**Kick-off: AC servo motor, 80 mm frame, 1000 W**

Our customer sells motors and drives online to small machine builders. It needs a brushless AC servo motor with a 2500-line encoder and two elbow plugs, at 20,000 a year.

**Performance.** 4 N m continuous at 2500 rpm, and 11.5 N m peak for acceleration, from the customer's three-phase 220 V drive (5 A continuous, 15 A peak). The continuous rating holds in 40 °C air, bolted to an aluminium plate 300 x 300 x 12 mm. Cogging stays below 0.1 N m peak to peak.

**Shaft load.** 335 N radial at the middle of the key, plus 167 N axial either way. Bearings should last 20,000 hours at rated speed.

**Interfaces.**
- Flange 80 mm square; pilot 70 h7, 3 mm high; four M5 screws on a 90 mm circle, fitted from the motor side.
- Shaft end 35 mm long, 19 h6 over its front 30 mm, with a 6 x 6 x 25 key and an M5 end thread.
- Size 18 circular couplings, M21 x 1: four pins for power, fifteen for the encoder (5 V; A, B, Z, U, V, W).

**Room and mass.** Motors stand side by side at 90 mm pitch. Nothing may reach more than 220 mm behind the mounting face or 130 mm above the axis, with the cables leaving forwards or rearwards as the installer chooses. Mass is at most 4.5 kg.

**Environment.** IP54, in machine shops.

**Shipping and returns.** The packed motor must survive a 0.8 m drop. A returned motor must be repairable with hand tools: encoder and connectors have to come out without disturbing the winding.

**Maker.** A small-motor factory. The volume pays for dedicated tools, but final wiring is done by hand, so no joint may have to be soldered inside a closed casing.

**Design reasoning**

**What the ratings ask**

4 N m at 2500 rpm is 4 x 262 rad/s = 1047 W. The flange limits the diameter, so torque has to come from length. A 46 mm stator bore and an 80 mm stack need a shear at the bore of 4 / (2π x 0.023² x 0.08) = 15 kPa, and 43 kPa at peak. That suits neodymium magnets in a closed motor without a fan.

The radial load acts 19 mm ahead of the mounting face. The bearing centres are at 12.5 and 126.5 mm behind it, so the front bearing carries 335 x 145.5 / 114 = 428 N and the rear one 93 N.

**Where the length goes**

From front to rear come the seal, front bearing, stack, winding board, rear bearing, encoder and looped leads. The rear bearing sits inside the board's 46 mm hole, so the two share length. The body ends at 180 mm.

The elbow plugs stand 72.5 mm off their seat. On the rear face they would end near 250 mm, past the limit. On a side they would run into the next motor. They therefore go on top of the encoder cover, 25.4 mm apart.

**Getting enough copper into the slots**

Eight poles and twelve tooth coils keep the end turns short. With one-piece sheets, a winding needle would need a lane of about 2.8 mm in each slot. That takes 1.4 x 8.5 = 12 mm² from each 35 mm² coil side and raises the copper loss by half.

The stator is split instead. A star of twelve parallel teeth takes ready-wound coils from outside, and a yoke ring slides over them. Each coil has 47 turns of 0.75 mm wire: 47 x 0.442 / 35.2 = 59 % copper. Class F slot paper wraps each coil side, and glass-filled PBT insulators hold the end turns 2.5 mm off the core.

I expect 63 V per 1000 rpm cold, or √3 x 63 / 104.7 = 1.04 N m/A. The flux in a tooth is then about 6.5e-4 Wb, which gives 1.5 T in a 5.6 mm tooth. The yoke is 4.3 mm thick behind the slots and carries 1/√3 of that flux, at 1.1 T, or 1.5 T where a notch leaves 3.05 mm.

**Holding the stator when hot**

The housing is the heat path, so the yoke is shrunk into it, 0.08 to 0.20 mm tight. Aluminium grows away from steel by 75 x 11.4e-6 = 0.00086 mm/K, so the loosest fit lets go near 115 °C. A 4 mm dowel in a yoke notch takes the torque beyond that. At peak it bears 310 N. Its round side meets the notch's flat wall on a line only 0.65 mm long, so the sheets, which yield at about 300 MPa, dent until the contact is 310 / (0.65 x 300) = 1.6 mm wide and 1.6² / (8 x 2) = 0.16 mm deep. That holds the stator, but whether reversing peaks widen the dent is to be tested.

The yoke has three equal notches, one behind a slot between each pair of phases, so no phase is favoured. All three also locate the board carrier.

**A rotor that turns smoothly**

Eight poles and twelve slots cog every 15 degrees. Two rows of magnets, offset by 7.5 degrees, oppose each other. One rotor sheet serves both rows, because the rear stack is turned over.

The magnets are 3.3 mm thick at the middle, bonded and banded with 0.2 mm of glass fibre. That leaves a running gap of 0.5 mm. Brass rings at both ends take balancing putty.

**Bearings and shaft**

A sealed 6204 in front is held both ways by shoulders and circlips. A sealed 6202 floats at the rear under a 90 N wave washer. With a 167 N pull and the preload, the front bearing's equivalent load is 0.56 x 428 + 1.9 x 257 = 730 N. Against 12.7 kN that gives 5300 million turns, or 35,000 hours.

The 335 N load bends the C45 shaft most in the 19.5 mm run-out behind the front journal: 335 x 31.5 / 728 = 14.5 MPa at most. The circlip groove, with a notch factor of 5, sees 5 x 335 x 24.5 / 673 = 61 MPa; C45 endures about 250. At peak torque the key bears 1210 N on 19 x 2.5 mm, or 25 MPa, against a yield of 305.

**Casings and their tools**

The flange, rear shield and encoder cover are die-cast in A380, with draft, ribs and stock on the faces that are turned or milled. The housing is a 6063-T6 extrusion, sawn to 120 mm and bored. A cast housing would need draft along that length, and thick walls to bore it out of. The extrusion's cross shape leaves the corners free for the mounting screws, and its grooves add cooling surface.

Stator, yoke and rotor sheets are 0.5 mm M400-50A, stamped and interlocked in the die. At 20,000 motors a year these dies are used for 3.2 million sheets of each kind.

**Encoder and wiring**

The bought encoder has an 8 mm hollow shaft with a flat, and one central M4 screw. A 0.3 mm spring-steel tether holds its body against turning, yet gives with shaft run-out. Its slots allow 5 degrees either way to set the zero.

A ring-shaped board joins the coils into three phases. Its tall header passes through a rubber grommet in the shield, so the phase plug is reached from behind. Earth has its own screw. Each lead has a service loop, so the sockets are soldered outside the cover and then screwed down.

**Keeping dirt out**

O-rings lie on both spigots, a lip seal runs on the shaft, and bonded washers seal the rear screws. Gaskets lie under the cover and sockets. The socket screws are in blind holes.

**Order of assembly, and repair**

1. Put insulators, wrapped coils, yoke and board on the star, solder, test and impregnate.
2. Press in the dowel, heat the housing to 180 °C and drop the stator in. The bore grows by 75 x 23.4e-6 x 160 = 0.28 mm, enough for the tightest fit.
3. Screw on the rear shield. Build the rotor into the front flange and guide both in from the front; the 35 mm rear bearing passes the 46 mm bore.
4. Fit and phase the encoder, plug in the leads, close the cover, and solder and fit the sockets.

For repair, four screws free the cover. The encoder then comes off by its hub screw and two post screws, and must be phased again. A socket needs four screws and a soldering iron.

**Check against the brief**

- **4 N m at 2500 rpm, 1000 W:** to be tested. Cold, 4.2 A gives 4.4 N m. Hot magnets lose about a tenth, so full torque may need slightly more than 4.2 A; the drive has 5 A.
- **11.5 N m peak:** to be tested, including the speed up to which 220 V can still drive the current.
- **Continuous duty at 40 °C:** to be tested. Copper loses 3 x 4.2² x 2.02 ohms = 107 W, and 141 W in all should bring the housing to about 100 °C and the winding to 123 °C.
- **Cogging below 0.1 N m:** to be tested.
- **Shaft loads:** met, at the stresses above; 167 N axial loads the shaft's circlip groove with 167 / 30.6 = 5.5 MPa.
- **20,000 hours:** met for bearing fatigue, at 35,000. Grease life at this heat is to be worked out from the maker's chart, and tested.
- **IP54 and the 0.8 m drop:** to be tested. The plugs unscrew and can be packed beside the motor.
- **Flange, shaft and connector interfaces:** met at nominal sizes; room for the M5 heads isn't assured, as noted below.
- **220 mm length:** met; 180 mm for the body, 194 mm with the elbows turned rearward. Their lock rings let them point forward too.
- **130 mm height:** met, at 115 mm.
- **90 mm pitch:** met; the body is 80 mm wide, plus a 0.2 mm label.
- **4.5 kg:** to be tested by weighing; I expect about 4 kg.
- **Repair:** met for taking out the encoder and connectors with hand tools. Phasing a refitted encoder also needs a direct-current supply.
- **No soldering in a closed casing:** met.
- **20,000 a year:** not shown. The dies and moulds suit it, but the hours to wind, wrap and solder 240,000 coils must be worked out.

These weak spots stay open:
- The encoder is rated to 105 °C and may reach 100 to 104 °C. A smaller or poorly radiating plate means derating. The nitrile seals have little margin too. Unless tests show more room, a higher-rated encoder and fluorocarbon seals must be chosen.
- At the tightest shrink fit the housing's groove floors, about 1.8 mm thick, may yield once: 0.20 / 75 x 69 GPa = 184 MPa if the housing took up all the tightness evenly, against a least yield of 170. The yoke's upper limit must drop by at least 0.02 mm.
- An M5 cap head clears the housing by only 0.25 mm, so a plain washer does not fit. A knurled head leaves 0.14 mm, less than an extrusion may vary, so the flats beside it must move inward.
- The plugs' coupling rings are 1.4 mm apart, which is tight for fingers. The customer must be asked whether that will do.

design.py (build123d, millimetres) builds the pieces and their assembly, and ends with product, the parts list, where each made piece names the folder of its shop programs. Its other words: bodies: what moves as one, the first standing still; joins: how the copies of a body hold; joints: a tree, each at 0 in the pose drawn; flexible: thin and springy; cables: drawn only; order: each copy with the way it comes from, and how far; show: about six seconds of the product at work; stands: false if it is held, hung or bolted down; mounted: what a wall, door or bench holds; set: formed after fitting; part_of: the larger machine; in_place: wound, tied or threaded where it sits; carries: the load of its use; yearly: how many are made in a year; spec: the ratings, loads, sizes and flows of such a product; drives: what moves each axis; tools: tool points with their payload; tolerances: datums, sizes and fits that matter, by piece. Part 1 of 2:

FILE: design.py
"""AC servo motor, 80 mm frame: 1000 W, 2500 rpm, 4 N m, 220 V, with a 2500-line encoder and two elbow plugs.

Round pieces are built along z, which runs rearward from the shaft end; their sketches are seen from behind, y up.
A station is a distance behind the mounting face.
"""
from math import asin, atan2, cos, degrees, hypot, radians, sin, sqrt, tan

from build123d import *


# ---- Ratings: at 40 C, on an aluminium plate 300 x 300 x 12; 141 W of loss then take the housing to 100 C and the class F winding to 123 C
RATED_TORQUE, PEAK_TORQUE, RATED_RPM, RADIAL_LOAD = 4, 11.5, 2500, 335

# ---- Frame
FRAME = 80
HALF = FRAME / 2
LENGTH = 180
ARM = 52.5 / 2                  # half the width of each arm of the cross-shaped section
DIAGONAL = 81 / 2               # to the flats between the arms
DRAFT = 1.5
CORE_DRAFT = 3
STOCK = 0.5                     # on the machined faces of the castings
LEAD_IN = 0.5
TIE_R, TIE_ANGLE = 41, 31.5     # M4 screws of the flange
TIE_D, TIE_CLEAR, TIE_BORE, TIE_SINK, TIE_LENGTH = 4, 4.5, 7.5, 4.4, 12
REAR_TIE_R, REAR_TIE_ANGLE = 40.3, 31           # M3 screws of the shield; their counterbores leave the cover gasket a land of 2.2
REAR_TIE_D, REAR_TIE_CLEAR, REAR_TIE_BORE, REAR_TIE_SINK = 3, 3.4, 6, 3.4
TAP_DRILL = {2.5: 2.05, 3: 2.5, 4: 3.3, 5: 4.2}
PITCH = {2.5: 0.45, 3: 0.5, 4: 0.7, 5: 0.8}
DRILL_POINT = 140

FLANGE_T, FLANGE_CORNER = 8, 8
PILOT_D, PILOT_H = 69.985, 3
MOUNT_PCD, MOUNT_D = 90, 6
POCKET_D0, POCKET_D1, POCKET_DEPTH, POCKET_CORNER, SPOKE = 39, 62.5, 4, 2, 6
SEAL_D, SEAL_W, SEAL_SINK = 32, 6, 0.5
SEAL_STOP_D = 29
FLANGE_WEB = 4.5                # station of the floor inside
FRONT_HUB_D, FRONT_HUB_END = 55, 23.5
HUB_GRIP_D, HUB_GRIP_L = 54, 10.5               # turned true, to hold the flange by
HUB_CHAMFER = 1.5
RIB_COUNT, RIB_T, RIB_END = 8, 2.5, 11
BORE_D = 75                     # K7 for the stator and both spigots
SPIGOT_D, SPIGOT_ID, SPIGOT_H = BORE_D - 0.03, 68.5, 4.5
ORING_CORD, ORING_GROOVE_D, ORING_GROOVE_W, ORING_AT = 1.5, 72.6, 2, 2.2

# ---- Bearings: bore, inner ring, outside, width; ISO 15 sizes 6204 and 6202
FRONT_BEARING, FRONT_BEARING_AT = (20, 28.6, 47, 14), 5.5
REAR_BEARING, REAR_BEARING_AT = (15, 21.4, 35, 11), 121
FRONT_BEARING_END = FRONT_BEARING_AT + FRONT_BEARING[3]
REAR_BEARING_END = REAR_BEARING_AT + REAR_BEARING[3]
FRONT_SEAT_D, REAR_SEAT_D = FRONT_BEARING[2] + 0.01, REAR_BEARING[2] + 0.02     # H7
SHOULDER_D, SHOULDER_RELIEF = 41, 0.5
BORE_CLIP_T, BORE_CLIP_GROOVE_D, BORE_CLIP_GROOVE_W = 1.75, 49.5, 1.85          # DIN 472, 47
SHAFT_CLIP_T, SHAFT_CLIP_GROOVE_D, SHAFT_CLIP_GROOVE_W = 1.2, 19, 1.3           # DIN 471, 20
WAVE_OD, WAVE_ID, WAVE_T, WAVE_GAP = 34.5, 28, 0.4, 1.5
WAVE_PRESS = 0.2

# ---- Housing
HOUSING_L = 120
HOUSING_END = FLANGE_T + HOUSING_L
TUBE_R = 39.3                   # floor of the side grooves
EXTRUDED_D, LAND_D, LAND_L = 73.4, 74, 8        # the land is the stator's shoulder
GROOVE_W, GROOVE_PITCH, GROOVE_FIRST, GROOVE_COUNT = 2.8, 4.5, 8.1, 4
TOP_GROOVE_DEPTH = 1.6
SCREW_GROOVE_DEPTHS = {2: 2.5, 3: 1.6}          # side grooves that pass a screw are shallower
FLANK_GROOVES, FLANK_GROOVE_W, FLANK_GROOVE_DEPTH = (33.4, 37.2), 2.2, 0.8
PROFILE_R = 0.4
TIE_THREAD, TIE_DRILL = 11, 14
PIN_D, PIN_L, PIN_AT = 4, 4, 104                # a dowel, flush with the lower flat between the arms on the far side, keys the stator
PIN_HOLE_D, PIN_CHAMFER = PIN_D - 0.03, 0.3

# ---- Rear shield
SHIELD_T, SHIELD_WEB = 8.5, 3
SHIELD_END = HOUSING_END + SHIELD_T
REAR_HUB_D, REAR_HUB_H, SHAFT_HOLE_D = 41.5, 8.5, 14
CREEP_RING_ID, CREEP_GROOVE_D, CREEP_AT = 34.5, 37.4, -1.5      # an O-ring keeps the floating bearing from creeping
SPIGOT_RELIEF = 1.2             # a chamfer inside the spigot keeps it 1.5 from the board carrier
POST, POST_D, POST_H = (22, 12), 7, 4           # this post and the one opposite carry the tether
EARTH = (29, -12)               # earth post, in the right arm
LUG_L, LUG_T, LUG_H, LUG_PLAY = 16, 2, 2.5, 0.2                 # lugs that locate the cover
BOSS_D, BOSS_H = 7, 1.5         # round the cover screws' threads
STOP_D = 6.6                    # lands that the cover is screwed down on, so that they set the gasket's squeeze
COVER_THREAD, COVER_DRILL = 6.8, 8.3            # from the top of a land
BONDED_SEAL = (3.2, 5.7, 1)                     # bore, outside, thickness; the rear screws pass outside the O-ring
LOCK_WASHER = (3.2, 6, 0.4)                     # DIN 6798 A; its teeth lock the screw, and earth the cover through its paint
WINDOW_L, WINDOW_W, WINDOW_CORNER = 19.4, 8.4, 2.5              # for the phase header
WINDOW_R = 26.2

# ---- Encoder cover
GASKET_T, GASKET_GAP = 1, 0.76
COVER_AT = SHIELD_END + GASKET_GAP
COVER_L = LENGTH - COVER_AT
COVER_WALL = 3
COVER_CORNER, COVER_EDGE = 2, 0.8
COVER_SCREW_R, COVER_SCREW_L = 35.5, 45
NOOK_W, NOOK_DEPTH = 8.6, 3.5   # relieved corners, in which the screw heads lie
COLUMN_D, COLUMN_BORE, COVER_HOLE = 9.6, 5.4, 3.5
SOCKET_X, SOCKET_AT = 12.7, 165.4
PAD_W, PAD_TOP, PAD_CORNER = 24.8, 42, 2.5
SOCKET_HOLE_D, SOCKET_SCREWS = 17, 19
SOCKET_SCREW_L, SOCKET_SCREW_THREAD, SOCKET_SCREW_DRILL = 6, 4.5, 5.4           # blind
ROOF_T, ROOF_AT, SOCKET_HOLE_L = 6.7, 15, 9     # the wall under the pads, from this far behind the rim

# ---- Stator: a star of twelve teeth, which takes ready-wound coils from outside, in a yoke ring
STACK_AT, STACK_L, SHEET = 32.5, 80, 0.5        # the press gauges the strip, and counts each pack to its height within half a sheet
STACK_END = STACK_AT + STACK_L
SHEETS = round(STACK_L / SHEET)
DIMPLE_D, DIMPLE_H, DIMPLE_GRIP = 1, 0.25, 0.02                 # half-sheared pegs interlock the sheets of every pack in the die
STATOR_D, STATOR_BORE = BORE_D + 0.1, 46        # shrunk in, 0.08 to 0.2 tight
STATOR_LIMITS, BORE_LIMITS = [-0.01, 0.08], [-0.021, 0.009]     # of the yoke, which grows as its die wears, and of its K7 seat
TEETH, TOOTH_W, TIP_AT, TOOTH_END, SLOT_MOUTH, BRIDGE, SHEET_CORNER = 12, 5.6, 23.8, 33.5, 2.4, 0.52, 0.25
YOKE_BORE, TOOTH_PLAY, TOOTH_DIMPLE_R = 66.5, 0.02, 30.5        # the shrink takes up half of the play, and the resin the rest
NOTCH_W, NOTCH_AT = PIN_D + 0.1, 36.3           # round the yoke, for the dowel and the board carrier's tabs
NOTCHES, NOTCH_ANGLE = 3, -45   # one behind a slot between each pair of phases, so that their cogging cancels; the first lies over the dowel
INSULATOR_H, INSULATOR_WALL, INSULATOR_END, INSULATOR_PEG = 2.5, 1, 32.9, 2     # its height is the creepage from the end turns to the core
PLASTIC_PLAY, PLASTIC_DRAFT = 0.05, 1
LINER_T, LINER_PLAY, LINER_LAP_GAP = 0.2, 0.04, 0.02
# Layer-wound on a mandrel: 59 % copper in a section that has room for 49 turns.
WIRE_D, TURNS = 0.75, 47
COIL_LEAD = (28.5, 3.2)         # the two ends of a coil, stripped and cut on the winder: along its tooth, and to each side

# ---- Winding board, its carrier and the phase plug
CARRIER_OD, CARRIER_WALL, CARRIER_SKIRT, CARRIER_H, DECK_D, DECK_T = 74.5, 1.2, 5.6, 9.9, 68.6, 1.4
CARRIER_TAB, FUNNEL_D = 3, 3.4  # the funnels catch coil ends that stand up to 1.2 off
PEG_R, PEG_D, PEG_HOLE, PEG_HEAD, PEG_HEAD_H = 28.2, 2, 2.2, 3.6, 1
BOARD_OD, BOARD_ID, BOARD_T, BOARD_HOLE = 66, 46, 1.6, 1.1
BOARD_AT = STACK_END + CARRIER_H
HEADER_R, HEADER_PIN_R, HEADER_PITCH, HEADER_PIN = 25.2, 25, 6, 0.64            # pitch 3, five ways, every other one loaded
HEADER_L, HEADER_W, HEADER_H = 15.8, 4.4, 25    # it stands through the shield, so that the plug and its latch are in the open
CATCH_W, CATCH_H, CATCH_AT, LATCH_T, LATCH_HOOK = 3.4, 0.8, 4, 1, 0.6
PHASE_PLUG_L, PHASE_PLUG_W, PHASE_PLUG_H = 16.4, 5.4, 9
PLUG_GRIP = 0.03
LEAD_D, SIGNAL_LEAD_D = 1.8, 5
LOOP_R, SIGNAL_LOOP_R = 6.5, 16                 # bends of the service loops
EARTH_LUG_T, EARTH_LUG_REACH, EARTH_LUG_H = 0.8, 6, 7
GROMMET_LIP, GROMMET_LIP_T, GROMMET_SQUEEZE = 1, 1, 0.15

# ---- Rotor: eight poles in two offset rows
POLES, SKEW = 8, 7.5
CORE_D, CORE_BORE, CORE_RIB_W, CORE_RIB_H, CORE_DIMPLE_R = 38, 22, 1, 0.7, 16
SPLINE_W, SPLINE_DEPTH = 4, 1.5                 # a tab in each sheet; the rear stack is turned over, which gives the offset
MAGNET_T, MAGNET_EDGE, MAGNET_PLAY, GLUE_LINE = 3.3, 1.3, 0.1, 0.03
MAGNET_END_PLAY = 0.1           # to each end of its stack
MAGNET_L = STACK_L / 2 - 2 * MAGNET_END_PLAY
BAND_T = 0.2                    # leaves a running gap of 0.5
BALANCE_BORE = CORE_BORE - 0.08                 # shrunk on
BALANCE_D, BALANCE_T, BALANCE_EDGE, BALANCE_HOLE, BALANCE_PCD = 43, 3, 0.3, 3, 35
BALANCE_HUB_D, BALANCE_RELIEF = 29, 0.4         # only the hub bears on the core; the rest stands clear of magnets and pegs

# ---- Shaft: end 19 h6 x 35 with a DIN 6885 A key, 6 x 6 x 25
SHAFT_D, SHAFT_OUT, SHAFT_STEP, SHAFT_CHAMFER = 18.993, 35, -5, 1
KEY_W, KEY_L, KEY_DEPTH, KEY_AT = 6, 25, 3.5, -19
KEYWAY_W = KEY_W - 0.03         # P9
END_TAP, END_THREAD, END_DRILL = 5, 12, 16
CENTRE_ANGLE, END_CENTRE, STUB_CENTRE = 60, 5.3, 4.8            # centre holes
FRONT_JOURNAL_D, REAR_JOURNAL_D = FRONT_BEARING[0] + 0.012, REAR_BEARING[0] + 0.011     # m5
COLLAR_D, CORE_SEAT_D, REAR_SHOULDER_D, NECK_D = 26, CORE_BORE - 0.03, 18.5, 12
STUB_D, STUB_AT, STUB_L = 7.99, 139.5, 12       # for the encoder's 8 mm hollow shaft
STUB_TAP, STUB_THREAD, STUB_DRILL = 4, 12, 15
STUB_FLAT, STUB_FLAT_L = 3.4, 5                 # in line with the rotor sheets' groove, it clocks the encoder to the magnets
NECK_EDGE = 0.3                 # leaves a face for the encoder's hub
RELIEF_W, RELIEF_DEPTH = 1.5, 0.25              # run-out for the grinding wheel

# ---- Encoder
TETHER_AT, TETHER_T = SHIELD_END + POST_H, 0.3
TETHER_ID, TETHER_OD, TETHER_LEAF, TETHER_KNEE, TETHER_EYE = 14, 23, 1.6, 5, 7
TETHER_SLOT = 10                # degrees, to trim the zero; dowel, screws, tabs and flat add up to 2.5 either way
ENCODER_AT, ENCODER_D, ENCODER_L = TETHER_AT + TETHER_T, 40, 20
ENCODER_FOOT, FOOT_D, FOOT_H = (-9, -14), 5.4, 1                # this foot and the one opposite hold the body clear of the leaves
ENCODER_HUB_D, ENCODER_HUB_L, HUB_SCREW_L = 12, 15, 12
ENCODER_BORE, CAP_T = ENCODER_HUB_D + 0.1, 1.6  # a cap shuts the turning screw head in
DISC_AT, DISC_D = 10, 33        # the code disc, behind the encoder's feet
ENCODER_SOCKET_AT, ENCODER_SOCKET = -9, (23, 4.8, 5)            # on its back, with the mouth toward the axis: long, high, deep
ENCODER_PLUG_L, ENCODER_PLUG_W, ENCODER_PLUG_H = 21.5, 4.2, 4   # fifteen ways in a row, pitch 1.25

# ---- Circular connectors, size 18 with an M21 x 1 coupling
SOCKET_GASKET_T, SOCKET_GASKET_GAP = 0.5, 0.4
SOCKET_Z = HALF + PAD_TOP + SOCKET_GASKET_GAP
SOCKET_W, SOCKET_T, SOCKET_H, COUPLING_D, SOCKET_BORE = 24, 2.2, 21, 21, 17.6
SOCKET_BACK_D, SOCKET_BACK_L, CUP_L = 16, 8, 3
POWER_PINS = [(x, y) for x in (-3, 3) for y in (-3, 3)]
SIGNAL_PINS = [(2.8 * (k - (n - 1) / 2), 2.8 * (row - 1.5)) for row, n in enumerate((3, 4, 5, 3)) for k in range(n)]
RING_D, RING_H, NOSE_L = 24, 14, 4
BARREL_TOP, LOCK_RING_H = 22, 5.5
ELBOW_D, ELBOW_BEND, ELBOW_H = 18.5, 12.5, 42.5
NUT_D, NUT_L, NUT_CONE = 22.5, 6, 2.5
SADDLE_W, SADDLE_T, SADDLE_EAR, SADDLE_GAP = 7, 1.3, 9.5, 4.4
BUSH_D, BUSH_BORE, MOUTH = 11, 6.5, 28.5
# side, height of the coupling ring over the socket's seat, swing of the elbow, roll of the clamp
POWER_PLUG = (-1, 17.5, -16, 0)
SIGNAL_PLUG = (1, 14.5, -4, 20)

# ---- Labels
LABEL_T = 0.2
RATING_PLATE, RATING_PLATE_AT = (31, 26), 43
WARNING_LABEL, WARNING_LABEL_AT = (51, 19), 69

UP = (Align.CENTER, Align.CENTER, Align.MIN)
DOWN = (Align.CENTER, Align.CENTER, Align.MAX)


def polar(r, angle):
    return r * cos(radians(angle)), r * sin(radians(angle))


def slope(height, angle):
    return height * tan(radians(angle))


TIES = [polar(TIE_R, TIE_ANGLE + 90 * k) for k in range(4)]
REAR_TIES = [polar(REAR_TIE_R, REAR_TIE_ANGLE + 90 * k) for k in range(4)]
MOUNTS = [polar(MOUNT_PCD / 2, 45 + 90 * k) for k in range(4)]
COVER_SCREWS = [polar(COVER_SCREW_R, 45 + 90 * k) for k in range(4)]
POSTS, ENCODER_SCREWS = ([(x, y), (-x, -y)] for x, y in (POST, ENCODER_FOOT))
PEGS = [polar(PEG_R, 45 + 90 * k) for k in range(4)]
SOCKET_CORNERS = [(x * SOCKET_SCREWS / 2, y * SOCKET_SCREWS / 2) for x in (-1, 1) for y in (-1, 1)]
TOOTH_ANGLES = [360 / TEETH * k for k in range(TEETH)]
HALF_SLOT = 180 / TEETH
PIN_WAY = Rot(0, 0, NOTCH_ANGLE) * Rot(0, 90, 0)                # z outward along the dowel


# ---- Shared features

def turned(points):
    """A solid of revolution about z, from (diameter, z) corners."""
    with BuildPart(mode=Mode.PRIVATE) as body:
        with BuildSketch(Plane.XZ):
            Polygon(*[(d / 2, z) for d, z in points], align=None)
        revolve(axis=Axis.Z)
    return body.part


def tapered(d, z0, z1, draft):
    """A boss or core of diameter d at z0, which narrows toward z1."""
    return turned([(0, z0), (d, z0), (d - 2 * slope(abs(z1 - z0), draft), z1), (0, z1)])


def drafted(outline, z0, z1, angle):
    """A prism on an outline at z0, whose walls lean in toward z1."""
    plane = Plane((0, 0, z0), z_dir=(0, 0, 1 if z1 > z0 else -1))
    with BuildPart(mode=Mode.PRIVATE) as prism:
        extrude(outline.moved(Pos(0, 0, z0)), abs(z1 - z0), dir=plane.z_dir)
        draft(prism.faces().filter_by(Plane.XY, reverse=True), plane, angle)
    return prism.part


def tapped_hole(d, thread, drill):
    """A blind tapped hole from z = 0 down."""
    core = TAP_DRILL[d]
    return turned([(0, 0), (d, 0), (d, -thread), (core, -thread), (core, -drill), (0, -drill - slope(core / 2, 90 - DRILL_POINT / 2))])


def cross(inset=0.0, corner=COVER_CORNER, root=COVER_CORNER):
    """The outline that housing, shield and cover share."""
    a, h, n = ARM - inset, HALF - inset, (DIAGONAL - inset) * sqrt(2) - (ARM - inset)
    quarter = [(h, a), (n, a), (a, n), (a, h)]
    points = [p for x, y in ((1, 1), (-1, 1), (-1, -1), (1, -1)) for p in [(x * u, y * v) for u, v in quarter][::x * y]]
    with BuildSketch(mode=Mode.PRIVATE) as outline:
        Polygon(*points, align=None)
        fillet([v for v in outline.vertices() if hypot(v.X, v.Y) > hypot(h, a) - 0.01], corner)
        fillet([v for v in outline.vertices() if abs(hypot(v.X, v.Y) - hypot(n, a)) < 0.01], root)
    return outline.sketch


def spigot_outline(face, way):
    """Corners of a finished spigot with its O-ring groove, from the joint face to its tip."""
    near, far = ORING_AT - ORING_GROOVE_W / 2, ORING_AT + ORING_GROOVE_W / 2
    corners = [(SPIGOT_D, 0), (SPIGOT_D, near), (ORING_GROOVE_D, near), (ORING_GROOVE_D, far), (SPIGOT_D, far),
               (SPIGOT_D, SPIGOT_H - LEAD_IN), (SPIGOT_D - 2 * LEAD_IN, SPIGOT_H)]
    return [(d, face + way * z) for d, z in corners]


# ---- Front flange; origin in the mounting face

def flange_casting():
    front, back, nose = -STOCK, FLANGE_T + STOCK, -PILOT_H - STOCK
    tip, hub_end = FLANGE_T + SPIGOT_H + STOCK, FRONT_HUB_END + STOCK
    with BuildPart() as casting:
        with BuildSketch(Plane.XY.offset(back)):
            RectangleRounded(FRAME, FRAME, FLANGE_CORNER)
        extrude(amount=front - back, taper=DRAFT)
        add(tapered(PILOT_D + 3 * STOCK, front, nose, CORE_DRAFT))
        add(tapered(SPIGOT_D + 3 * STOCK, back, tip, CORE_DRAFT))
        add(tapered(SPIGOT_ID, tip, FLANGE_WEB, CORE_DRAFT), mode=Mode.SUBTRACT)
        add(tapered(FRONT_HUB_D + 2 * slope(hub_end - FLANGE_WEB, DRAFT), FLANGE_WEB, hub_end, DRAFT))
        fillet([e for e in casting.edges().filter_by(GeomType.CIRCLE) if abs(e.center().Z - FLANGE_WEB) < 0.01], 1)
        # ribs between hub and spigot
        with BuildSketch(Plane.XY.offset(FLANGE_WEB)):
            with PolarLocations((FRONT_HUB_D + SPIGOT_ID) / 4 + 0.25, RIB_COUNT, 180 / RIB_COUNT):
                Rectangle((SPIGOT_ID - FRONT_HUB_D) / 2 + 2.5, RIB_T + 2 * slope(RIB_END - FLANGE_WEB, CORE_DRAFT))
        extrude(amount=RIB_END - FLANGE_WEB, taper=CORE_DRAFT)
        # four pockets between diagonal spokes
        with BuildSketch(Plane.XY.offset(nose)) as pockets:
            Circle(POCKET_D1 / 2)
            Circle(POCKET_D0 / 2, mode=Mode.SUBTRACT)
            for angle in (45, -45):
                Rectangle(FRAME, SPOKE, rotation=angle, mode=Mode.SUBTRACT)
            fillet(pockets.vertices(), POCKET_CORNER)
        extrude(amount=POCKET_DEPTH + STOCK, taper=CORE_DRAFT, mode=Mode.SUBTRACT)
        fillet([e for e in casting.edges() if abs(e.center().Z - (POCKET_DEPTH - PILOT_H)) < 0.01], 0.8)
        # cored seats and holes
        seal_floor = -PILOT_H + SEAL_SINK + SEAL_W - STOCK
        add(tapered(FRONT_SEAT_D - STOCK, hub_end, FRONT_BEARING_AT + STOCK, DRAFT), mode=Mode.SUBTRACT)
        add(tapered(SHOULDER_D, FRONT_BEARING_AT + STOCK, FRONT_BEARING_AT - SHOULDER_RELIEF, 30), mode=Mode.SUBTRACT)
        add(tapered(SEAL_D - STOCK, nose, seal_floor, CORE_DRAFT), mode=Mode.SUBTRACT)
        add(tapered(SEAL_STOP_D - STOCK, seal_floor, FRONT_BEARING_AT - SHOULDER_RELIEF, CORE_DRAFT), mode=Mode.SUBTRACT)
        with Locations(*MOUNTS):
            add(tapered(MOUNT_D - STOCK, front, back, CORE_DRAFT), mode=Mode.SUBTRACT)
        with Locations(*TIES):
            add(tapered(TIE_BORE - STOCK, front, TIE_SINK - STOCK, CORE_DRAFT), mode=Mode.SUBTRACT)
            add(tapered(TIE_CLEAR - STOCK, TIE_SINK - STOCK, back, CORE_DRAFT), mode=Mode.SUBTRACT)
    return casting.part


def make_front_flange():
    seal_floor, groove_end = -PILOT_H + SEAL_SINK + SEAL_W, FRONT_BEARING_END + BORE_CLIP_GROOVE_W
    grip, tip, outside = FRONT_HUB_END - HUB_GRIP_L, FLANGE_T + SPIGOT_H, 1.5 * FRAME
    with BuildPart() as flange:
        add(flange_casting())
        # what the lathe leaves: pilot, faces, spigot, bearing seat and seal seat
        add(turned([
            (SEAL_D + 2 * LEAD_IN, -PILOT_H), (PILOT_D - 2 * LEAD_IN, -PILOT_H), (PILOT_D, -PILOT_H + LEAD_IN), (PILOT_D, 0),
            (outside, 0), (outside, FLANGE_T), *spigot_outline(FLANGE_T, 1), (SPIGOT_ID - 4, tip),
            (SPIGOT_ID - 4, grip), (HUB_GRIP_D, grip), (HUB_GRIP_D, FRONT_HUB_END - HUB_CHAMFER), (HUB_GRIP_D - 2 * HUB_CHAMFER, FRONT_HUB_END),
            (FRONT_SEAT_D + 2 * LEAD_IN, FRONT_HUB_END), (FRONT_SEAT_D, FRONT_HUB_END - LEAD_IN),
            (FRONT_SEAT_D, groove_end), (BORE_CLIP_GROOVE_D, groove_end), (BORE_CLIP_GROOVE_D, FRONT_BEARING_END), (FRONT_SEAT_D, FRONT_BEARING_END),
            (FRONT_SEAT_D, FRONT_BEARING_AT), (SEAL_STOP_D, FRONT_BEARING_AT),
            (SEAL_STOP_D, seal_floor), (SEAL_D, seal_floor), (SEAL_D, -PILOT_H + LEAD_IN)]), mode=Mode.INTERSECT)
        with Locations(*MOUNTS):
            Cylinder(MOUNT_D / 2, FLANGE_T, align=UP, mode=Mode.SUBTRACT)
        with Locations(*TIES):
            Cylinder(TIE_CLEAR / 2, FLANGE_T, align=UP, mode=Mode.SUBTRACT)
            Cylinder(TIE_BORE / 2, TIE_SINK, align=UP, mode=Mode.SUBTRACT)
    return flange.part


# ---- Housing; origin in its front face

def housing_profile():
    """The extrusion's outside; the underside and the far side repeat the top and the near side."""
    offsets = [GROOVE_FIRST + GROOVE_PITCH * k for k in range(GROOVE_COUNT)]
    with BuildSketch(mode=Mode.PRIVATE) as profile:
        add(cross(corner=PROFILE_R, root=PROFILE_R))
        for way in (-1, 1):
            for side in (-1, 1):
                for k, offset in enumerate(offsets):
                    depth = HALF - sqrt(TUBE_R ** 2 - (offset - GROOVE_W / 2) ** 2)
                    if side == way:
                        depth = SCREW_GROOVE_DEPTHS.get(k, depth)
                    with Locations((way * HALF, side * offset)):
                        Rectangle(2 * depth, GROOVE_W, mode=Mode.SUBTRACT)
                with Locations(*[(side * offset, way * HALF) for offset in offsets[2:]]):
                    Rectangle(GROOVE_W, 2 * TOP_GROOVE_DEPTH, mode=Mode.SUBTRACT)
                with Locations(*[(way * r, side * ARM) for r in FLANK_GROOVES]):
                    Rectangle(FLANK_GROOVE_W, 2 * FLANK_GROOVE_DEPTH, mode=Mode.SUBTRACT)
                with Locations(*[(side * ARM, way * r) for r in FLANK_GROOVES]):
                    Rectangle(2 * FLANK_GROOVE_DEPTH, FLANK_GROOVE_W, mode=Mode.SUBTRACT)
        smooth = [tuple(v) for e in profile.edges().filter_by(GeomType.CIRCLE) for v in e.vertices()]
        fillet([v for v in profile.vertices() if tuple(v) not in smooth], PROFILE_R - 0.1)
    return profile.sketch


def housing_bore():
    """Corners of the finished bore, from the rear: stator seat, land, front spigot's seat."""
    shoulder = STACK_AT - FLANGE_T
    return [(BORE_D + 2 * slope(2 * LEAD_IN, 20), HOUSING_L), (BORE_D, HOUSING_L - 2 * LEAD_IN), (BORE_D, shoulder), (LAND_D, shoulder),
            (LAND_D, shoulder - LAND_L), (BORE_D, shoulder - LAND_L - 2), (BORE_D, 2 * LEAD_IN), (BORE_D + 2 * slope(2 * LEAD_IN, 20), 0)]


def make_housing():
    with BuildPart() as housing:
        extrude(housing_profile(), HOUSING_L, dir=(0, 0, 1))
        add(turned([(0, HOUSING_L), *housing_bore(), (0, 0)]), mode=Mode.SUBTRACT)
        with Locations(*[Pos(x, y, 0) * Rot(180, 0, 0) for x, y in TIES]):
            add(tapped_hole(TIE_D, TIE_THREAD, TIE_DRILL), mode=Mode.SUBTRACT)
        with Locations(*[(x, y, HOUSING_L) for x, y in REAR_TIES]):
            add(tapped_hole(REAR_TIE_D, TIE_THREAD, TIE_DRILL), mode=Mode.SUBTRACT)
        with Locations(Pos(0, 0, PIN_AT - FLANGE_T) * PIN_WAY):
            Cylinder(PIN_HOLE_D / 2, DIAGONAL, align=UP, mode=Mode.SUBTRACT)
            add(tapered(PIN_HOLE_D + 2 * PIN_CHAMFER, DIAGONAL, DIAGONAL - 1, 45), mode=Mode.SUBTRACT)
    return housing.part


# ---- Rear shield; origin in the face that meets the housing

SHIELD_FLOOR = SHIELD_T - SHIELD_WEB
SHIELD_SINK = SHIELD_T - REAR_TIE_SINK - BONDED_SEAL[2]


def shield_casting():
    front, tip, hub_end = -STOCK, -SPIGOT_H - STOCK, -REAR_HUB_H - STOCK
    with BuildPart() as casting:
        with BuildSketch(Plane.XY.offset(front)):
            add(cross(corner=1, root=1))
        extrude(amount=SHIELD_T - front, taper=DRAFT)
        add(tapered(SPIGOT_D + 3 * STOCK, front, tip, CORE_DRAFT))
        add(tapered(SPIGOT_ID, tip, SHIELD_FLOOR, CORE_DRAFT), mode=Mode.SUBTRACT)
        add(tapered(SPIGOT_ID + 2 * (SPIGOT_RELIEF + STOCK), tip, front, 45), mode=Mode.SUBTRACT)
        add(tapered(REAR_HUB_D + 2 * slope(SHIELD_FLOOR - hub_end, DRAFT), SHIELD_FLOOR, hub_end, DRAFT))
        fillet([e for e in casting.edges().filter_by(GeomType.CIRCLE) if abs(e.center().Z - SHIELD_FLOOR) < 0.01], 0.8)
        # the seat's floor stands proud of the web by its machining stock
        add(tapered(REAR_SEAT_D - STOCK, hub_end, SHIELD_FLOOR - STOCK, 2), mode=Mode.SUBTRACT)
        add(tapered(SHAFT_HOLE_D - STOCK, SHIELD_FLOOR - STOCK, SHIELD_T, CORE_DRAFT), mode=Mode.SUBTRACT)
        with Locations(*COVER_SCREWS):
            add(tapered(BOSS_D, SHIELD_FLOOR, -BOSS_H, CORE_DRAFT))
            add(tapered(STOP_D, SHIELD_T, SHIELD_T + GASKET_GAP, 2 * CORE_DRAFT))
        with Locations(*POSTS, EARTH):
            add(tapered(POST_D + 2 * STOCK, SHIELD_T, SHIELD_T + POST_H + STOCK, CORE_DRAFT))
        with BuildSketch(Plane.XY.offset(SHIELD_T)):
            with PolarLocations(HALF - COVER_WALL - LUG_PLAY - LUG_T / 2, 4):
                RectangleRounded(LUG_T, LUG_L, 0.8)
        extrude(amount=LUG_H, taper=2 * CORE_DRAFT)
        with BuildSketch(Plane.XY.offset(SHIELD_T)):
            with Locations((0, WINDOW_R)):
                RectangleRounded(WINDOW_L, WINDOW_W, WINDOW_CORNER)
        extrude(amount=-SHIELD_WEB - 1, taper=CORE_DRAFT, mode=Mode.SUBTRACT)
        # the screws' recesses, and like pockets that core the other four corners
        with Locations(*REAR_TIES):
            add(tapered(REAR_TIE_BORE - STOCK, SHIELD_T, SHIELD_SINK + STOCK, CORE_DRAFT), mode=Mode.SUBTRACT)
        with Locations(*[(-x, y) for x, y in REAR_TIES]):
            add(tapered(REAR_TIE_BORE - 2 * STOCK, SHIELD_T, SHIELD_WEB, CORE_DRAFT), mode=Mode.SUBTRACT)
    return casting.part


def make_rear_shield():
    outside, top = 1.5 * FRAME, SHIELD_T + POST_H
    near, far = CREEP_AT - ORING_GROOVE_W / 2, CREEP_AT + ORING_GROOVE_W / 2
    with BuildPart() as shield:
        add(shield_casting())
        # what the lathe leaves: joint face, spigot and bearing seat
        add(turned([
            (SHAFT_HOLE_D, top), (outside, top), (outside, 0), *spigot_outline(0, -1), (SPIGOT_ID - 4, -SPIGOT_H), (SPIGOT_ID - 4, -REAR_HUB_H),
            (REAR_SEAT_D + 2 * LEAD_IN, -REAR_HUB_H), (REAR_SEAT_D, -REAR_HUB_H + LEAD_IN),
            (REAR_SEAT_D, near), (CREEP_GROOVE_D, near), (CREEP_GROOVE_D, far), (REAR_SEAT_D, far), (REAR_SEAT_D, SHIELD_FLOOR), (SHAFT_HOLE_D, SHIELD_FLOOR)]),
            mode=Mode.INTERSECT)
        with Locations(*[(x, y, SHIELD_T) for x, y in REAR_TIES]):
            Cylinder(REAR_TIE_CLEAR / 2, SHIELD_T, align=DOWN, mode=Mode.SUBTRACT)
            Cylinder(REAR_TIE_BORE / 2, SHIELD_T - SHIELD_SINK, align=DOWN, mode=Mode.SUBTRACT)
        with Locations(*[(x, y, SHIELD_T + GASKET_GAP) for x, y in COVER_SCREWS]):
            add(tapped_hole(3, COVER_THREAD, COVER_DRILL), mode=Mode.SUBTRACT)
        with Locations(*[(x, y, top) for x, y in (*POSTS, EARTH)]):
            Cylinder(1.5, POST_H + SHIELD_WEB, align=DOWN, mode=Mode.SUBTRACT)
    return shield.part


# ---- Encoder cover; origin in its rim

PAD_PLANE = Plane(origin=(0, PAD_TOP, SOCKET_AT - COVER_AT), x_dir=(1, 0, 0), z_dir=(0, 1, 0))
PAD_SCREWS = [(side * SOCKET_X + x, y) for side in (-1, 1) for x, y in SOCKET_CORNERS]


def cover_room(wall=COVER_WALL):
    """The inside of the cover at its rim, round the four screw columns."""
    with BuildSketch(mode=Mode.PRIVATE) as room:
        Rectangle(2 * (HALF - wall), 2 * (ARM - wall))
        Rectangle(2 * (ARM - wall), 2 * (HALF - wall))
        with PolarLocations(COVER_SCREW_R + 5, 4, 45):
            SlotCenterToCenter(10, COLUMN_D + 2 * (wall - COVER_WALL), mode=Mode.SUBTRACT)
        fillet([v for v in room.vertices() if min(abs(v.X), abs(v.Y)) > ARM - wall - 0.01], 2)
    return room.sketch


def cover_core():
    with BuildPart(mode=Mode.PRIVATE) as core:
        add(drafted(cover_room(), -STOCK, COVER_L - COVER_WALL, DRAFT))
        roof = PAD_TOP - ROOF_T
        with BuildSketch(Plane.YZ):
            Polygon((HALF, ROOF_AT - HALF + roof), (HALF, COVER_L), (roof - slope(COVER_L - ROOF_AT, DRAFT), COVER_L), (roof, ROOF_AT), align=None)
        extrude(amount=HALF, both=True, mode=Mode.SUBTRACT)
        fillet(core.faces().sort_by(Axis.Z)[-1].edges(), 0.8)
    return core.part


def column_cores():
    with BuildPart(mode=Mode.PRIVATE) as cores:
        with Locations(*COVER_SCREWS):
            add(turned([(0, -STOCK), (COLUMN_BORE, -STOCK), (COVER_HOLE, COVER_L - NOOK_DEPTH), (0, COVER_L - NOOK_DEPTH)]))
    return cores.part


def socket_cores():
    with BuildPart(mode=Mode.PRIVATE) as cores:
        with Locations(*[PAD_PLANE.location * Pos(side * SOCKET_X, 0) for side in (-1, 1)]):
            add(tapered(SOCKET_HOLE_D - STOCK, STOCK, -SOCKET_HOLE_L, CORE_DRAFT))
    return cores.part


def cover_casting():
    foot = HALF - COVER_WALL - PAD_TOP
    with BuildSketch() as pads:
        with Locations((-SOCKET_X, 0), (SOCKET_X, 0)):
            RectangleRounded(PAD_W, PAD_W, PAD_CORNER)
        Rectangle(2 * SOCKET_X, PAD_W - 2)
    with BuildSketch() as nook:
        with Locations((COVER_SCREW_R + 5, 0)):
            SlotCenterToCenter(10, NOOK_W)
    with BuildPart() as casting:
        add(drafted(cross(), -STOCK, COVER_L, DRAFT))
        fillet(casting.faces().sort_by(Axis.Z)[-1].edges(), COVER_EDGE)
        with PolarLocations(0, 4, 45):
            add(drafted(nook.sketch, COVER_L, COVER_L - NOOK_DEPTH, CORE_DRAFT), mode=Mode.SUBTRACT)
        # two square pads for the sockets
        with Locations(PAD_PLANE):
            add(drafted(pads.sketch, foot, STOCK, DRAFT))
        add(cover_core(), mode=Mode.SUBTRACT)
        add(column_cores(), mode=Mode.SUBTRACT)
        add(socket_cores(), mode=Mode.SUBTRACT)
    return casting.part


def make_encoder_cover():
    with BuildPart() as cover:
        add(cover_casting())
        split(bisect_by=Plane.XY, keep=Keep.TOP)
        split(bisect_by=PAD_PLANE, keep=Keep.BOTTOM)
        with Locations(PAD_PLANE):
            with Locations((-SOCKET_X, 0), (SOCKET_X, 0)):
                Cylinder(SOCKET_HOLE_D / 2, SOCKET_HOLE_L, align=DOWN, mode=Mode.SUBTRACT)
            with Locations(*PAD_SCREWS):
                add(tapped_hole(2.5, SOCKET_SCREW_THREAD, SOCKET_SCREW_DRILL), mode=Mode.SUBTRACT)
    return cover.part


def gasket_outline():
    with BuildSketch(mode=Mode.PRIVATE) as outline:
        add(cross())
        add(cover_room(COVER_WALL + 0.1), mode=Mode.SUBTRACT)
        with Locations(*COVER_SCREWS):
            Circle(STOP_D / 2 + 0.1, mode=Mode.SUBTRACT)
    return outline.sketch


def make_cover_gasket():
    with BuildPart() as gasket:
        extrude(gasket_outline(), GASKET_T, dir=(0, 0, 1))
    return gasket.part


def make_grommet():
    """Lines the shield's window, and closes it round the phase header."""
    with BuildPart() as grommet:
        with BuildSketch():
            RectangleRounded(WINDOW_L + 2 * GROMMET_LIP, WINDOW_W + 2 * GROMMET_LIP, WINDOW_CORNER + GROMMET_LIP)
        extrude(amount=GROMMET_LIP_T)
        with BuildSketch():
            RectangleRounded(WINDOW_L + 2 * GROMMET_SQUEEZE, WINDOW_W + 2 * GROMMET_SQUEEZE, WINDOW_CORNER)
        extrude(amount=-SHIELD_WEB, taper=CORE_DRAFT)
        with BuildSketch(Plane.XY.offset(GROMMET_LIP_T)):
            with Locations((0, HEADER_R - WINDOW_R)):
                RectangleRounded(HEADER_L - GROMMET_SQUEEZE, HEADER_W - GROMMET_SQUEEZE, 0.8)
        extrude(amount=-SHIELD_WEB - GROMMET_LIP_T, mode=Mode.SUBTRACT)
    return grommet.part


# ---- Stator

def turn_xy(point, angle):
    x, y = point
    c, s = polar(1, angle)
    return x * c - y * s, x * s + y * c


def interlocked(outline, dimples):
    """A sheet with a pit at each dimple, and under it a peg that grips the pit of the sheet before."""
    with BuildPart() as sheet:
        extrude(outline, SHEET, dir=(0, 0, 1))
        with Locations(*dimples):
            Cylinder((DIMPLE_D + DIMPLE_GRIP) / 2, DIMPLE_H, align=DOWN)
        with Locations(*[(x, y, SHEET) for x, y in dimples]):
            Cylinder(DIMPLE_D / 2, DIMPLE_H, align=DOWN, mode=Mode.SUBTRACT)
    return sheet.part


TOOTH_DIMPLES = [polar(TOOTH_DIMPLE_R, a) for a in TOOTH_ANGLES]
YOKE_DIMPLES = [polar((YOKE_BORE + BORE_D) / 4, a + HALF_SLOT) for a in TOOTH_ANGLES[1::2]]
MOUTH_AT = STATOR_BORE / 2 + BRIDGE


def star(end):
    """Twelve teeth on the ring of their tips."""
    with BuildSketch(mode=Mode.PRIVATE) as outline:
        RegularPolygon(TIP_AT, TEETH, major_radius=False, rotation=HALF_SLOT)
        with PolarLocations(end / 2, TEETH):
            RectangleRounded(end, TOOTH_W, SHEET_CORNER)
        Circle(STATOR_BORE / 2, mode=Mode.SUBTRACT)
    return outline.sketch


def make_stator_lamination():
    """Each slot's mouth is shut by a thin bridge, which saturates."""
    with BuildSketch() as outline:
        add(star(TOOTH_END))
        with PolarLocations(MOUTH_AT + SLOT_MOUTH / 2, TEETH, HALF_SLOT):
            RectangleRounded(SLOT_MOUTH, SLOT_MOUTH, SHEET_CORNER, mode=Mode.SUBTRACT)
    return interlocked(outline.sketch, TOOTH_DIMPLES)


def make_yoke_lamination():
    with BuildSketch() as outline:
        Circle(STATOR_D / 2)
        Circle(YOKE_BORE / 2, mode=Mode.SUBTRACT)
        with PolarLocations(TOOTH_END / 2, TEETH):
            RectangleRounded(TOOTH_END + 2 * TOOTH_PLAY, TOOTH_W + 2 * TOOTH_PLAY, SHEET_CORNER, mode=Mode.SUBTRACT)
        with PolarLocations(NOTCH_AT + NOTCH_W / 2, NOTCHES, NOTCH_ANGLE):
            RectangleRounded(NOTCH_W, NOTCH_W, SHEET_CORNER, mode=Mode.SUBTRACT)
    return interlocked(outline.sketch, YOKE_DIMPLES)


def make_stator_pin():
    """ISO 2338."""
    with BuildPart() as pin:
        Cylinder(PIN_D / 2, PIN_L, align=UP)
        chamfer(pin.edges().filter_by(GeomType.CIRCLE), PIN_D / 10)
    return pin.part


def make_end_insulator():
    """A cored finger on the end of each tooth carries the end turns; pegs in the slots' mouths locate it."""
    with BuildPart() as insulator:
        extrude(star(INSULATOR_END), INSULATOR_H, dir=(0, 0, 1))
        with BuildSketch():
            with PolarLocations((TIP_AT + INSULATOR_END) / 2, TEETH):
                RectangleRounded(INSULATOR_END - TIP_AT - 2 * INSULATOR_WALL, TOOTH_W - 2 * INSULATOR_WALL, 0.6)
        extrude(amount=INSULATOR_H - INSULATOR_WALL, taper=PLASTIC_DRAFT, mode=Mode.SUBTRACT)
        # a lead-in for the coils
        add(tapered(2 * (INSULATOR_END + INSULATOR_H - LEAD_IN), 0, INSULATOR_H + 1, 45), mode=Mode.INTERSECT)
        with BuildSketch():
            with PolarLocations(MOUTH_AT + SLOT_MOUTH / 2, TEETH, HALF_SLOT):
                RectangleRounded(SLOT_MOUTH - PLASTIC_PLAY, SLOT_MOUTH - PLASTIC_PLAY, SHEET_CORNER)
            RegularPolygon(TIP_AT, TEETH, major_radius=False, rotation=HALF_SLOT, mode=Mode.INTERSECT)
        extrude(amount=-INSULATOR_PEG)
    return insulator.part


LINER_L = STACK_L + 2 * INSULATOR_H


def coil_corners():
    """One side of a coil, beside a tooth along +x: at the tooth's tip, at its end, at the yoke, and at the mouth."""
    off = LINER_T + LINER_PLAY
    inner, flank, r = TIP_AT + 2 * LINER_T + LINER_LAP_GAP, TOOTH_W / 2 + off, YOKE_BORE / 2 - off
    return [(inner, flank), (sqrt(r ** 2 - flank ** 2), flank), polar(r, HALF_SLOT - degrees(asin(off / r))),
            (inner, slope(inner, HALF_SLOT) - off / cos(radians(HALF_SLOT)))]


def liner_corners():
    """The liner's inside: right round the coil's side, with its two flaps lapped under it."""
    (inner, flank), end, yoke, mouth = coil_corners()
    return [(TIP_AT + LINER_T, mouth[1]), (TIP_AT + LINER_T, flank), end, yoke, mouth, (inner, flank + LINER_T)]


def make_slot_liner():
    """Parts its coil from the core and from the next phase; origin level with the middle of the stack."""
    with BuildPart() as liner:
        with BuildLine() as path:
            FilletPolyline(*liner_corners(), radius=LINER_T)
        with BuildSketch(Plane(liner_corners()[0], x_dir=(-1, 0, 0), z_dir=(0, -1, 0))):
            Rectangle(LINER_T, LINER_L, align=(Align.MIN, Align.CENTER))
        sweep(path=path.wire())
    return liner.part


def make_coil():
    """About a tooth along +x, z = 0 in the middle of the stack."""
    bend = TOOTH_W / 2 + LINER_PLAY
    with BuildPart() as coil:
        with BuildSketch(Plane.XY.offset(LINER_L / 2)) as side:
            Polygon(*coil_corners(), align=None)
            chamfer(side.vertices(), LINER_T)
        revolve(axis=Axis((0, bend, LINER_L / 2), (1, 0, 0)), revolution_arc=90)
        extrude(coil.faces().filter_by(Axis.Y).sort_by(Axis.Y)[0], bend)
        extrude(side.sketch, LINER_L / 2, dir=(0, 0, -1))
        mirror(about=Plane.XZ)
        mirror(about=Plane.XY)
        with Locations(*[(COIL_LEAD[0], way * COIL_LEAD[1], LINER_L / 2 + 1) for way in (-1, 1)]):
            Cylinder(WIRE_D / 2, CARRIER_H - INSULATOR_H + BOARD_T, align=UP)
    return coil.part


COIL_HOLES = [[turn_xy((COIL_LEAD[0], side * COIL_LEAD[1]), a) for side in (-1, 1)] for a in TOOTH_ANGLES]
HEADER_HOLES = [(HEADER_PITCH * k, HEADER_PIN_R) for k in (1, 0, -1)]


def make_board_carrier(staked=True):
    """Stands on the yoke, with tabs in its notches. It hoods the end turns, funnels their ends into the board, and holds that on heat-staked pegs."""
    lean, under, top = 2 * slope(CARRIER_SKIRT, PLASTIC_DRAFT), CARRIER_H - DECK_T, CARRIER_H + BOARD_T
    inside = CARRIER_OD - 2 * CARRIER_WALL
    with BuildPart() as carrier:
        add(turned([(inside, 0), (CARRIER_OD, 0), (CARRIER_OD - lean, CARRIER_SKIRT), (DECK_D, CARRIER_H), (BOARD_ID, CARRIER_H), (BOARD_ID, under),
                    (DECK_D - CARRIER_WALL, under), (inside - lean, CARRIER_SKIRT - 0.4)]))
        with BuildSketch():
            Circle(CARRIER_OD / 2)
            Circle(inside / 2, mode=Mode.SUBTRACT)
            with PolarLocations(NOTCH_AT + PLASTIC_PLAY + NOTCH_W / 2, NOTCHES, NOTCH_ANGLE):
                Rectangle(NOTCH_W, NOTCH_W - 2 * PLASTIC_PLAY, mode=Mode.INTERSECT)
        extrude(amount=-CARRIER_TAB)
        with Locations(*[p for pair in COIL_HOLES for p in pair], *HEADER_HOLES):
            add(turned([(0, under), (FUNNEL_D, under), (BOARD_HOLE, CARRIER_H - 0.3), (BOARD_HOLE, CARRIER_H), (0, CARRIER_H)]), mode=Mode.SUBTRACT)
        with Locations(*[(x, y, top) for x, y in PEGS]):
            Cylinder(PEG_D / 2, BOARD_T, align=DOWN)
            if staked:
                Cylinder(PEG_HEAD / 2, PEG_HEAD_H, align=UP)
            else:
                Cylinder(PEG_D / 2, PEG_HEAD_H * (PEG_HEAD / PEG_D) ** 2, align=UP)
    return carrier.part

def make_winding_board():
    with BuildPart() as board:
        with BuildSketch():
            Circle(BOARD_OD / 2)
            Circle(BOARD_ID / 2, mode=Mode.SUBTRACT)
            with Locations(*[p for pair in COIL_HOLES for p in pair], *HEADER_HOLES):
                Circle(BOARD_HOLE / 2, mode=Mode.SUBTRACT)
            with Locations(*PEGS):
                Circle(PEG_HOLE / 2, mode=Mode.SUBTRACT)
        extrude(amount=BOARD_T)
    return board.part


def plug_tongue(grip=0.0):
    """The keyed outline of the phase plug's tongue."""
    x, y = HEADER_L / 2 - 0.8 + grip, HEADER_W / 2 - 0.8 + grip
    with BuildSketch(mode=Mode.PRIVATE) as tongue:
        Polygon((-x, -y), (x, -y), (x, y - 1), (x - 1, y), (-x, y), align=None)
    return tongue.sketch


def make_phase_header():
    side, catch = HEADER_W / 2, HEADER_H - CATCH_AT
    with BuildPart() as header:
        with BuildSketch():
            RectangleRounded(HEADER_L, HEADER_W, 0.8)
        extrude(amount=HEADER_H)
        with BuildSketch(Plane.XY.offset(HEADER_H)):
            add(plug_tongue())
        extrude(amount=-6.5, mode=Mode.SUBTRACT)
        with BuildSketch(Plane.YZ):
            Polygon((side, catch), (side + CATCH_H, catch), (side + CATCH_H, catch + 0.5), (side, catch + 2.5), align=None)
        extrude(amount=CATCH_W / 2, both=True)
        with Locations(*[(x, y - HEADER_R) for x, y in HEADER_HOLES]):
            Box(HEADER_PIN, HEADER_PIN, BOARD_T + 1, align=DOWN)
    return header.part


def make_phase_plug():
    """Its thumb latch rocks on a web, and hooks behind the header's catch."""
    side, hook, catch = PHASE_PLUG_W / 2, HEADER_W / 2 + CATCH_H - LATCH_HOOK, -CATCH_AT - 0.1
    under, over = side + LATCH_T, side + 2 * LATCH_T
    with BuildPart() as plug:
        with BuildSketch():
            RectangleRounded(PHASE_PLUG_L, PHASE_PLUG_W, 0.8)
        extrude(amount=PHASE_PLUG_H)
        with BuildSketch():
            add(plug_tongue(PLUG_GRIP))
        extrude(amount=-6.3)
        with BuildSketch(Plane.YZ):
            Polygon((side, 1), (under, 1), (under, catch), (hook, catch), (hook, catch - 0.5), (under, catch - 2.5), (over, catch - 2.5),
                    (over, PHASE_PLUG_H - 2), (under, PHASE_PLUG_H - 2), (under, 1 + LATCH_T), (side, 1 + LATCH_T), align=None)
        extrude(amount=CATCH_W / 2, both=True)
    return plug.part


# ---- Rotor

COLLAR_END = STACK_AT - BALANCE_T
CORE_SEAT_END = STACK_END + BALANCE_T
SHAFT_END = STUB_AT + STUB_L
SPLINE_ENDS = (STACK_AT, CORE_SEAT_END + 2)
# diameter, from, to, and the end at which a ground step has its run-out
SHAFT_STEPS = [
    (SHAFT_D, -SHAFT_OUT, SHAFT_STEP, None), (FRONT_JOURNAL_D, SHAFT_STEP, FRONT_BEARING_END, "to"), (COLLAR_D, FRONT_BEARING_END, COLLAR_END, None),
    (CORE_SEAT_D, COLLAR_END, CORE_SEAT_END + 1, "from"), (REAR_SHOULDER_D, CORE_SEAT_END + 1, REAR_BEARING_AT, None),
    (REAR_JOURNAL_D, REAR_BEARING_AT, REAR_BEARING_END + 1, "from"), (NECK_D, REAR_BEARING_END + 1, STUB_AT, None), (STUB_D, STUB_AT, SHAFT_END, "from")]


def shaft_outline():
    """Corners of the shaft without its grooves, front to rear; each step has a lead-in toward the nearer end."""
    corners = [(SHAFT_D - 2 * SHAFT_CHAMFER, -SHAFT_OUT), (SHAFT_D, SHAFT_CHAMFER - SHAFT_OUT), (SHAFT_D, SHAFT_STEP), (FRONT_JOURNAL_D, SHAFT_STEP + LEAD_IN),
               (FRONT_JOURNAL_D, FRONT_BEARING_END), (COLLAR_D, FRONT_BEARING_END), (COLLAR_D, COLLAR_END)]
    for d, start, end, _ in SHAFT_STEPS:
        if start >= COLLAR_END:
            lead = NECK_EDGE if d == NECK_D else LEAD_IN
            corners += [(d, start), (d, end - lead), (d - 2 * lead, end)]
    return corners


def shaft_grooves():
    """Diameter, from, to: the circlip's groove and the run-outs."""
    reliefs = [(round(d - 2 * RELIEF_DEPTH, 1), *((start, start + RELIEF_W) if at == "from" else (end - RELIEF_W, end))) for d, start, end, at in SHAFT_STEPS if at]
    return [(SHAFT_CLIP_GROOVE_D, FRONT_BEARING_AT - SHAFT_CLIP_GROOVE_W, FRONT_BEARING_AT), *reliefs]


def make_shaft():
    """Origin in the mounting face; the keyway looks along +x."""
    with BuildPart() as shaft:
        add(turned([(0, -SHAFT_OUT), *shaft_outline(), (0, SHAFT_END)]))
        for d, start, end in shaft_grooves():
            add(turned([(d, start), (COLLAR_D + 1, start), (COLLAR_D + 1, end), (d, end)]), mode=Mode.SUBTRACT)
        with BuildSketch(Plane.YZ.offset(round(SHAFT_D) / 2 - KEY_DEPTH)):
            with Locations((0, KEY_AT)):
                SlotOverall(KEY_L, KEYWAY_W, rotation=90)
        extrude(amount=KEY_W, mode=Mode.SUBTRACT)
        # the groove for the sheets' tabs, open to the rear
        with BuildSketch(Plane.YZ.offset(CORE_BORE / 2 - SPLINE_DEPTH)):
            with Locations((0, sum(SPLINE_ENDS) / 2)):
                SlotCenterToCenter(SPLINE_ENDS[1] - SPLINE_ENDS[0], SPLINE_W, rotation=90)
        extrude(amount=SPLINE_DEPTH, mode=Mode.SUBTRACT)
        with Locations((STUB_FLAT, 0, SHAFT_END)):
            Box(STUB_D, STUB_D, STUB_FLAT_L, align=(Align.MIN, Align.CENTER, Align.MAX), mode=Mode.SUBTRACT)
        with Locations(Pos(0, 0, -SHAFT_OUT) * Rot(180, 0, 0)):
            add(tapped_hole(END_TAP, END_THREAD, END_DRILL), mode=Mode.SUBTRACT)
            add(tapered(END_CENTRE, 0, -2, CENTRE_ANGLE / 2), mode=Mode.SUBTRACT)
        with Locations((0, 0, SHAFT_END)):
            add(tapped_hole(STUB_TAP, STUB_THREAD, STUB_DRILL), mode=Mode.SUBTRACT)
            add(tapered(STUB_CENTRE, 0, -2, CENTRE_ANGLE / 2), mode=Mode.SUBTRACT)
    return shaft.part


def make_key():
    with BuildPart() as key:
        with BuildSketch(Plane.YZ):
            SlotOverall(KEY_L, KEY_W, rotation=90)
        extrude(amount=KEY_W)
    return key.part


def rotor_outline():
    with BuildSketch(mode=Mode.PRIVATE) as outline:
        Circle(CORE_D / 2)
        with PolarLocations(CORE_D / 2, POLES, 180 / POLES + SKEW / 2):
            RectangleRounded(2 * CORE_RIB_H, CORE_RIB_W, 0.25)
    return outline.sketch


CORE_DIMPLES = [polar(CORE_DIMPLE_R, 45 + SKEW / 2 + 90 * k) for k in range(4)]


def make_rotor_lamination():
    with BuildSketch() as outline:
        add(rotor_outline())
        Circle(CORE_BORE / 2, mode=Mode.SUBTRACT)
        with Locations((CORE_BORE / 2, 0)):
            RectangleRounded(2 * (SPLINE_DEPTH - 0.2), SPLINE_W - 0.04, 0.3)
    return interlocked(outline.sketch, CORE_DIMPLES)


def make_magnet():
    """A crowned tile about +x, between two ribs of the core."""
    seat = CORE_D / 2 + GLUE_LINE
    edge = [polar(r, 180 / POLES - degrees(asin((CORE_RIB_W / 2 + MAGNET_PLAY) / r))) for r in (seat, seat + MAGNET_EDGE)]
    with BuildPart() as magnet:
        with BuildSketch():
            with BuildLine():
                for (x, y), crown in zip(edge, (seat, CORE_D / 2 + MAGNET_T)):
                    ThreePointArc((x, -y), (crown, 0), (x, y))
                for side in (-1, 1):
                    Line(*[(x, side * y) for x, y in edge])
            make_face()
        extrude(amount=MAGNET_L, dir=(0, 0, 1))
    return magnet.part


def make_magnet_band():
    with BuildPart() as band:
        Cylinder(CORE_D / 2 + MAGNET_T + BAND_T, STACK_L, align=UP)
        Cylinder(CORE_D / 2 + MAGNET_T, STACK_L, align=UP, mode=Mode.SUBTRACT)
    return band.part


def make_balance_ring():
    """Its holes take the balancing putty."""
    with BuildPart() as ring:
        Cylinder(BALANCE_D / 2, BALANCE_T - BALANCE_RELIEF, align=UP)
        chamfer(ring.edges().filter_by(GeomType.CIRCLE), BALANCE_EDGE)
        add(tapered(BALANCE_HUB_D + 2 * BALANCE_RELIEF, BALANCE_T - BALANCE_RELIEF, BALANCE_T, 45))
        Cylinder(BALANCE_BORE / 2, BALANCE_T, align=UP, mode=Mode.SUBTRACT)
        chamfer(ring.edges().filter_by(GeomType.CIRCLE).group_by(SortBy.RADIUS)[0], BALANCE_EDGE)
        with PolarLocations(BALANCE_PCD / 2, POLES):
            Cylinder(BALANCE_HOLE / 2, BALANCE_T, align=UP, mode=Mode.SUBTRACT)
    return ring.part


# ---- Bearings, rings and seals

def bearing_ring(inside, outside, width):
    with BuildPart() as ring:
        Cylinder(outside / 2, width, align=UP)
        Cylinder(inside / 2, width, align=UP, mode=Mode.SUBTRACT)
        chamfer(ring.edges().filter_by(GeomType.CIRCLE), 0.3)
    return ring.part


def make_inner_ring(size):
    return bearing_ring(size[0], size[1], size[3])


def make_outer_ring(size):
    return bearing_ring(size[1] + 0.1, size[2], size[3])


def make_bore_circlip():
    r = BORE_CLIP_GROOVE_D / 2
    with BuildPart() as clip:
        with BuildSketch():
            Circle(r)
            with Locations((0, 1)):
                Circle(r - 3.4, mode=Mode.SUBTRACT)
            lugs = [polar(r - 4, 90 + a) for a in (-17, 17)]
            with Locations(*lugs):
                Circle(2.5)
                Circle(1.25, mode=Mode.SUBTRACT)
            with Locations((0, r)):
                Rectangle(8, 16, mode=Mode.SUBTRACT)
        extrude(amount=BORE_CLIP_T)
    return clip.part


def make_shaft_circlip():
    r = SHAFT_CLIP_GROOVE_D / 2
    with BuildPart() as clip:
        with BuildSketch():
            with Locations((0, -0.5)):
                Circle(r + 2.1)
            with Locations(*[polar(r + 2, 90 + a) for a in (-14, 14)]):
                Circle(1.9)
                Circle(1, mode=Mode.SUBTRACT)
            Circle(r, mode=Mode.SUBTRACT)
            with Locations((0, r)):
                Rectangle(2, 10, mode=Mode.SUBTRACT)
        extrude(amount=SHAFT_CLIP_T)
    return clip.part


def make_wave_washer():
    """Three waves, as high as the gap and its preload."""
    rise, steps = WAVE_GAP + WAVE_PRESS - WAVE_T, 24
    with BuildPart() as washer:
        for wave in range(6):
            for k in range(5):
                angle = 360 / steps * (4 * wave + k)
                lift = rise * (1 - cos(radians(3 * angle))) / 2
                with BuildSketch(Plane.XZ.rotated((0, 0, angle))):
                    with Locations(((WAVE_OD + WAVE_ID) / 4, lift + WAVE_T / 2)):
                        Rectangle((WAVE_OD - WAVE_ID) / 2, WAVE_T)
            loft()
    return washer.part


def make_shaft_seal():
    """TC 20 x 32 x 6: rubber outside, with a dust lip; origin in its outer face."""
    d, lip = SEAL_D + 0.2, FRONT_BEARING[0] - 0.3
    with BuildPart() as seal:
        add(turned([(lip + 0.2, 0), (23, 0), (23.5, 0.7), (27.5, 0.7), (28.5, 0), (d - 0.6, 0), (d, 0.3), (d, SEAL_W - 0.6), (d - 0.8, SEAL_W), (29, SEAL_W),
                    (29, 2), (24, 2), (24, 5), (21.5, 5), (lip, 4.2), (lip, 3.8), (22, 1.8), (lip + 0.2, 0.5)]))
    return seal.part


def make_o_ring(bore):
    with BuildPart() as ring:
        Torus((bore + ORING_CORD) / 2, ORING_CORD / 2)
    return ring.part
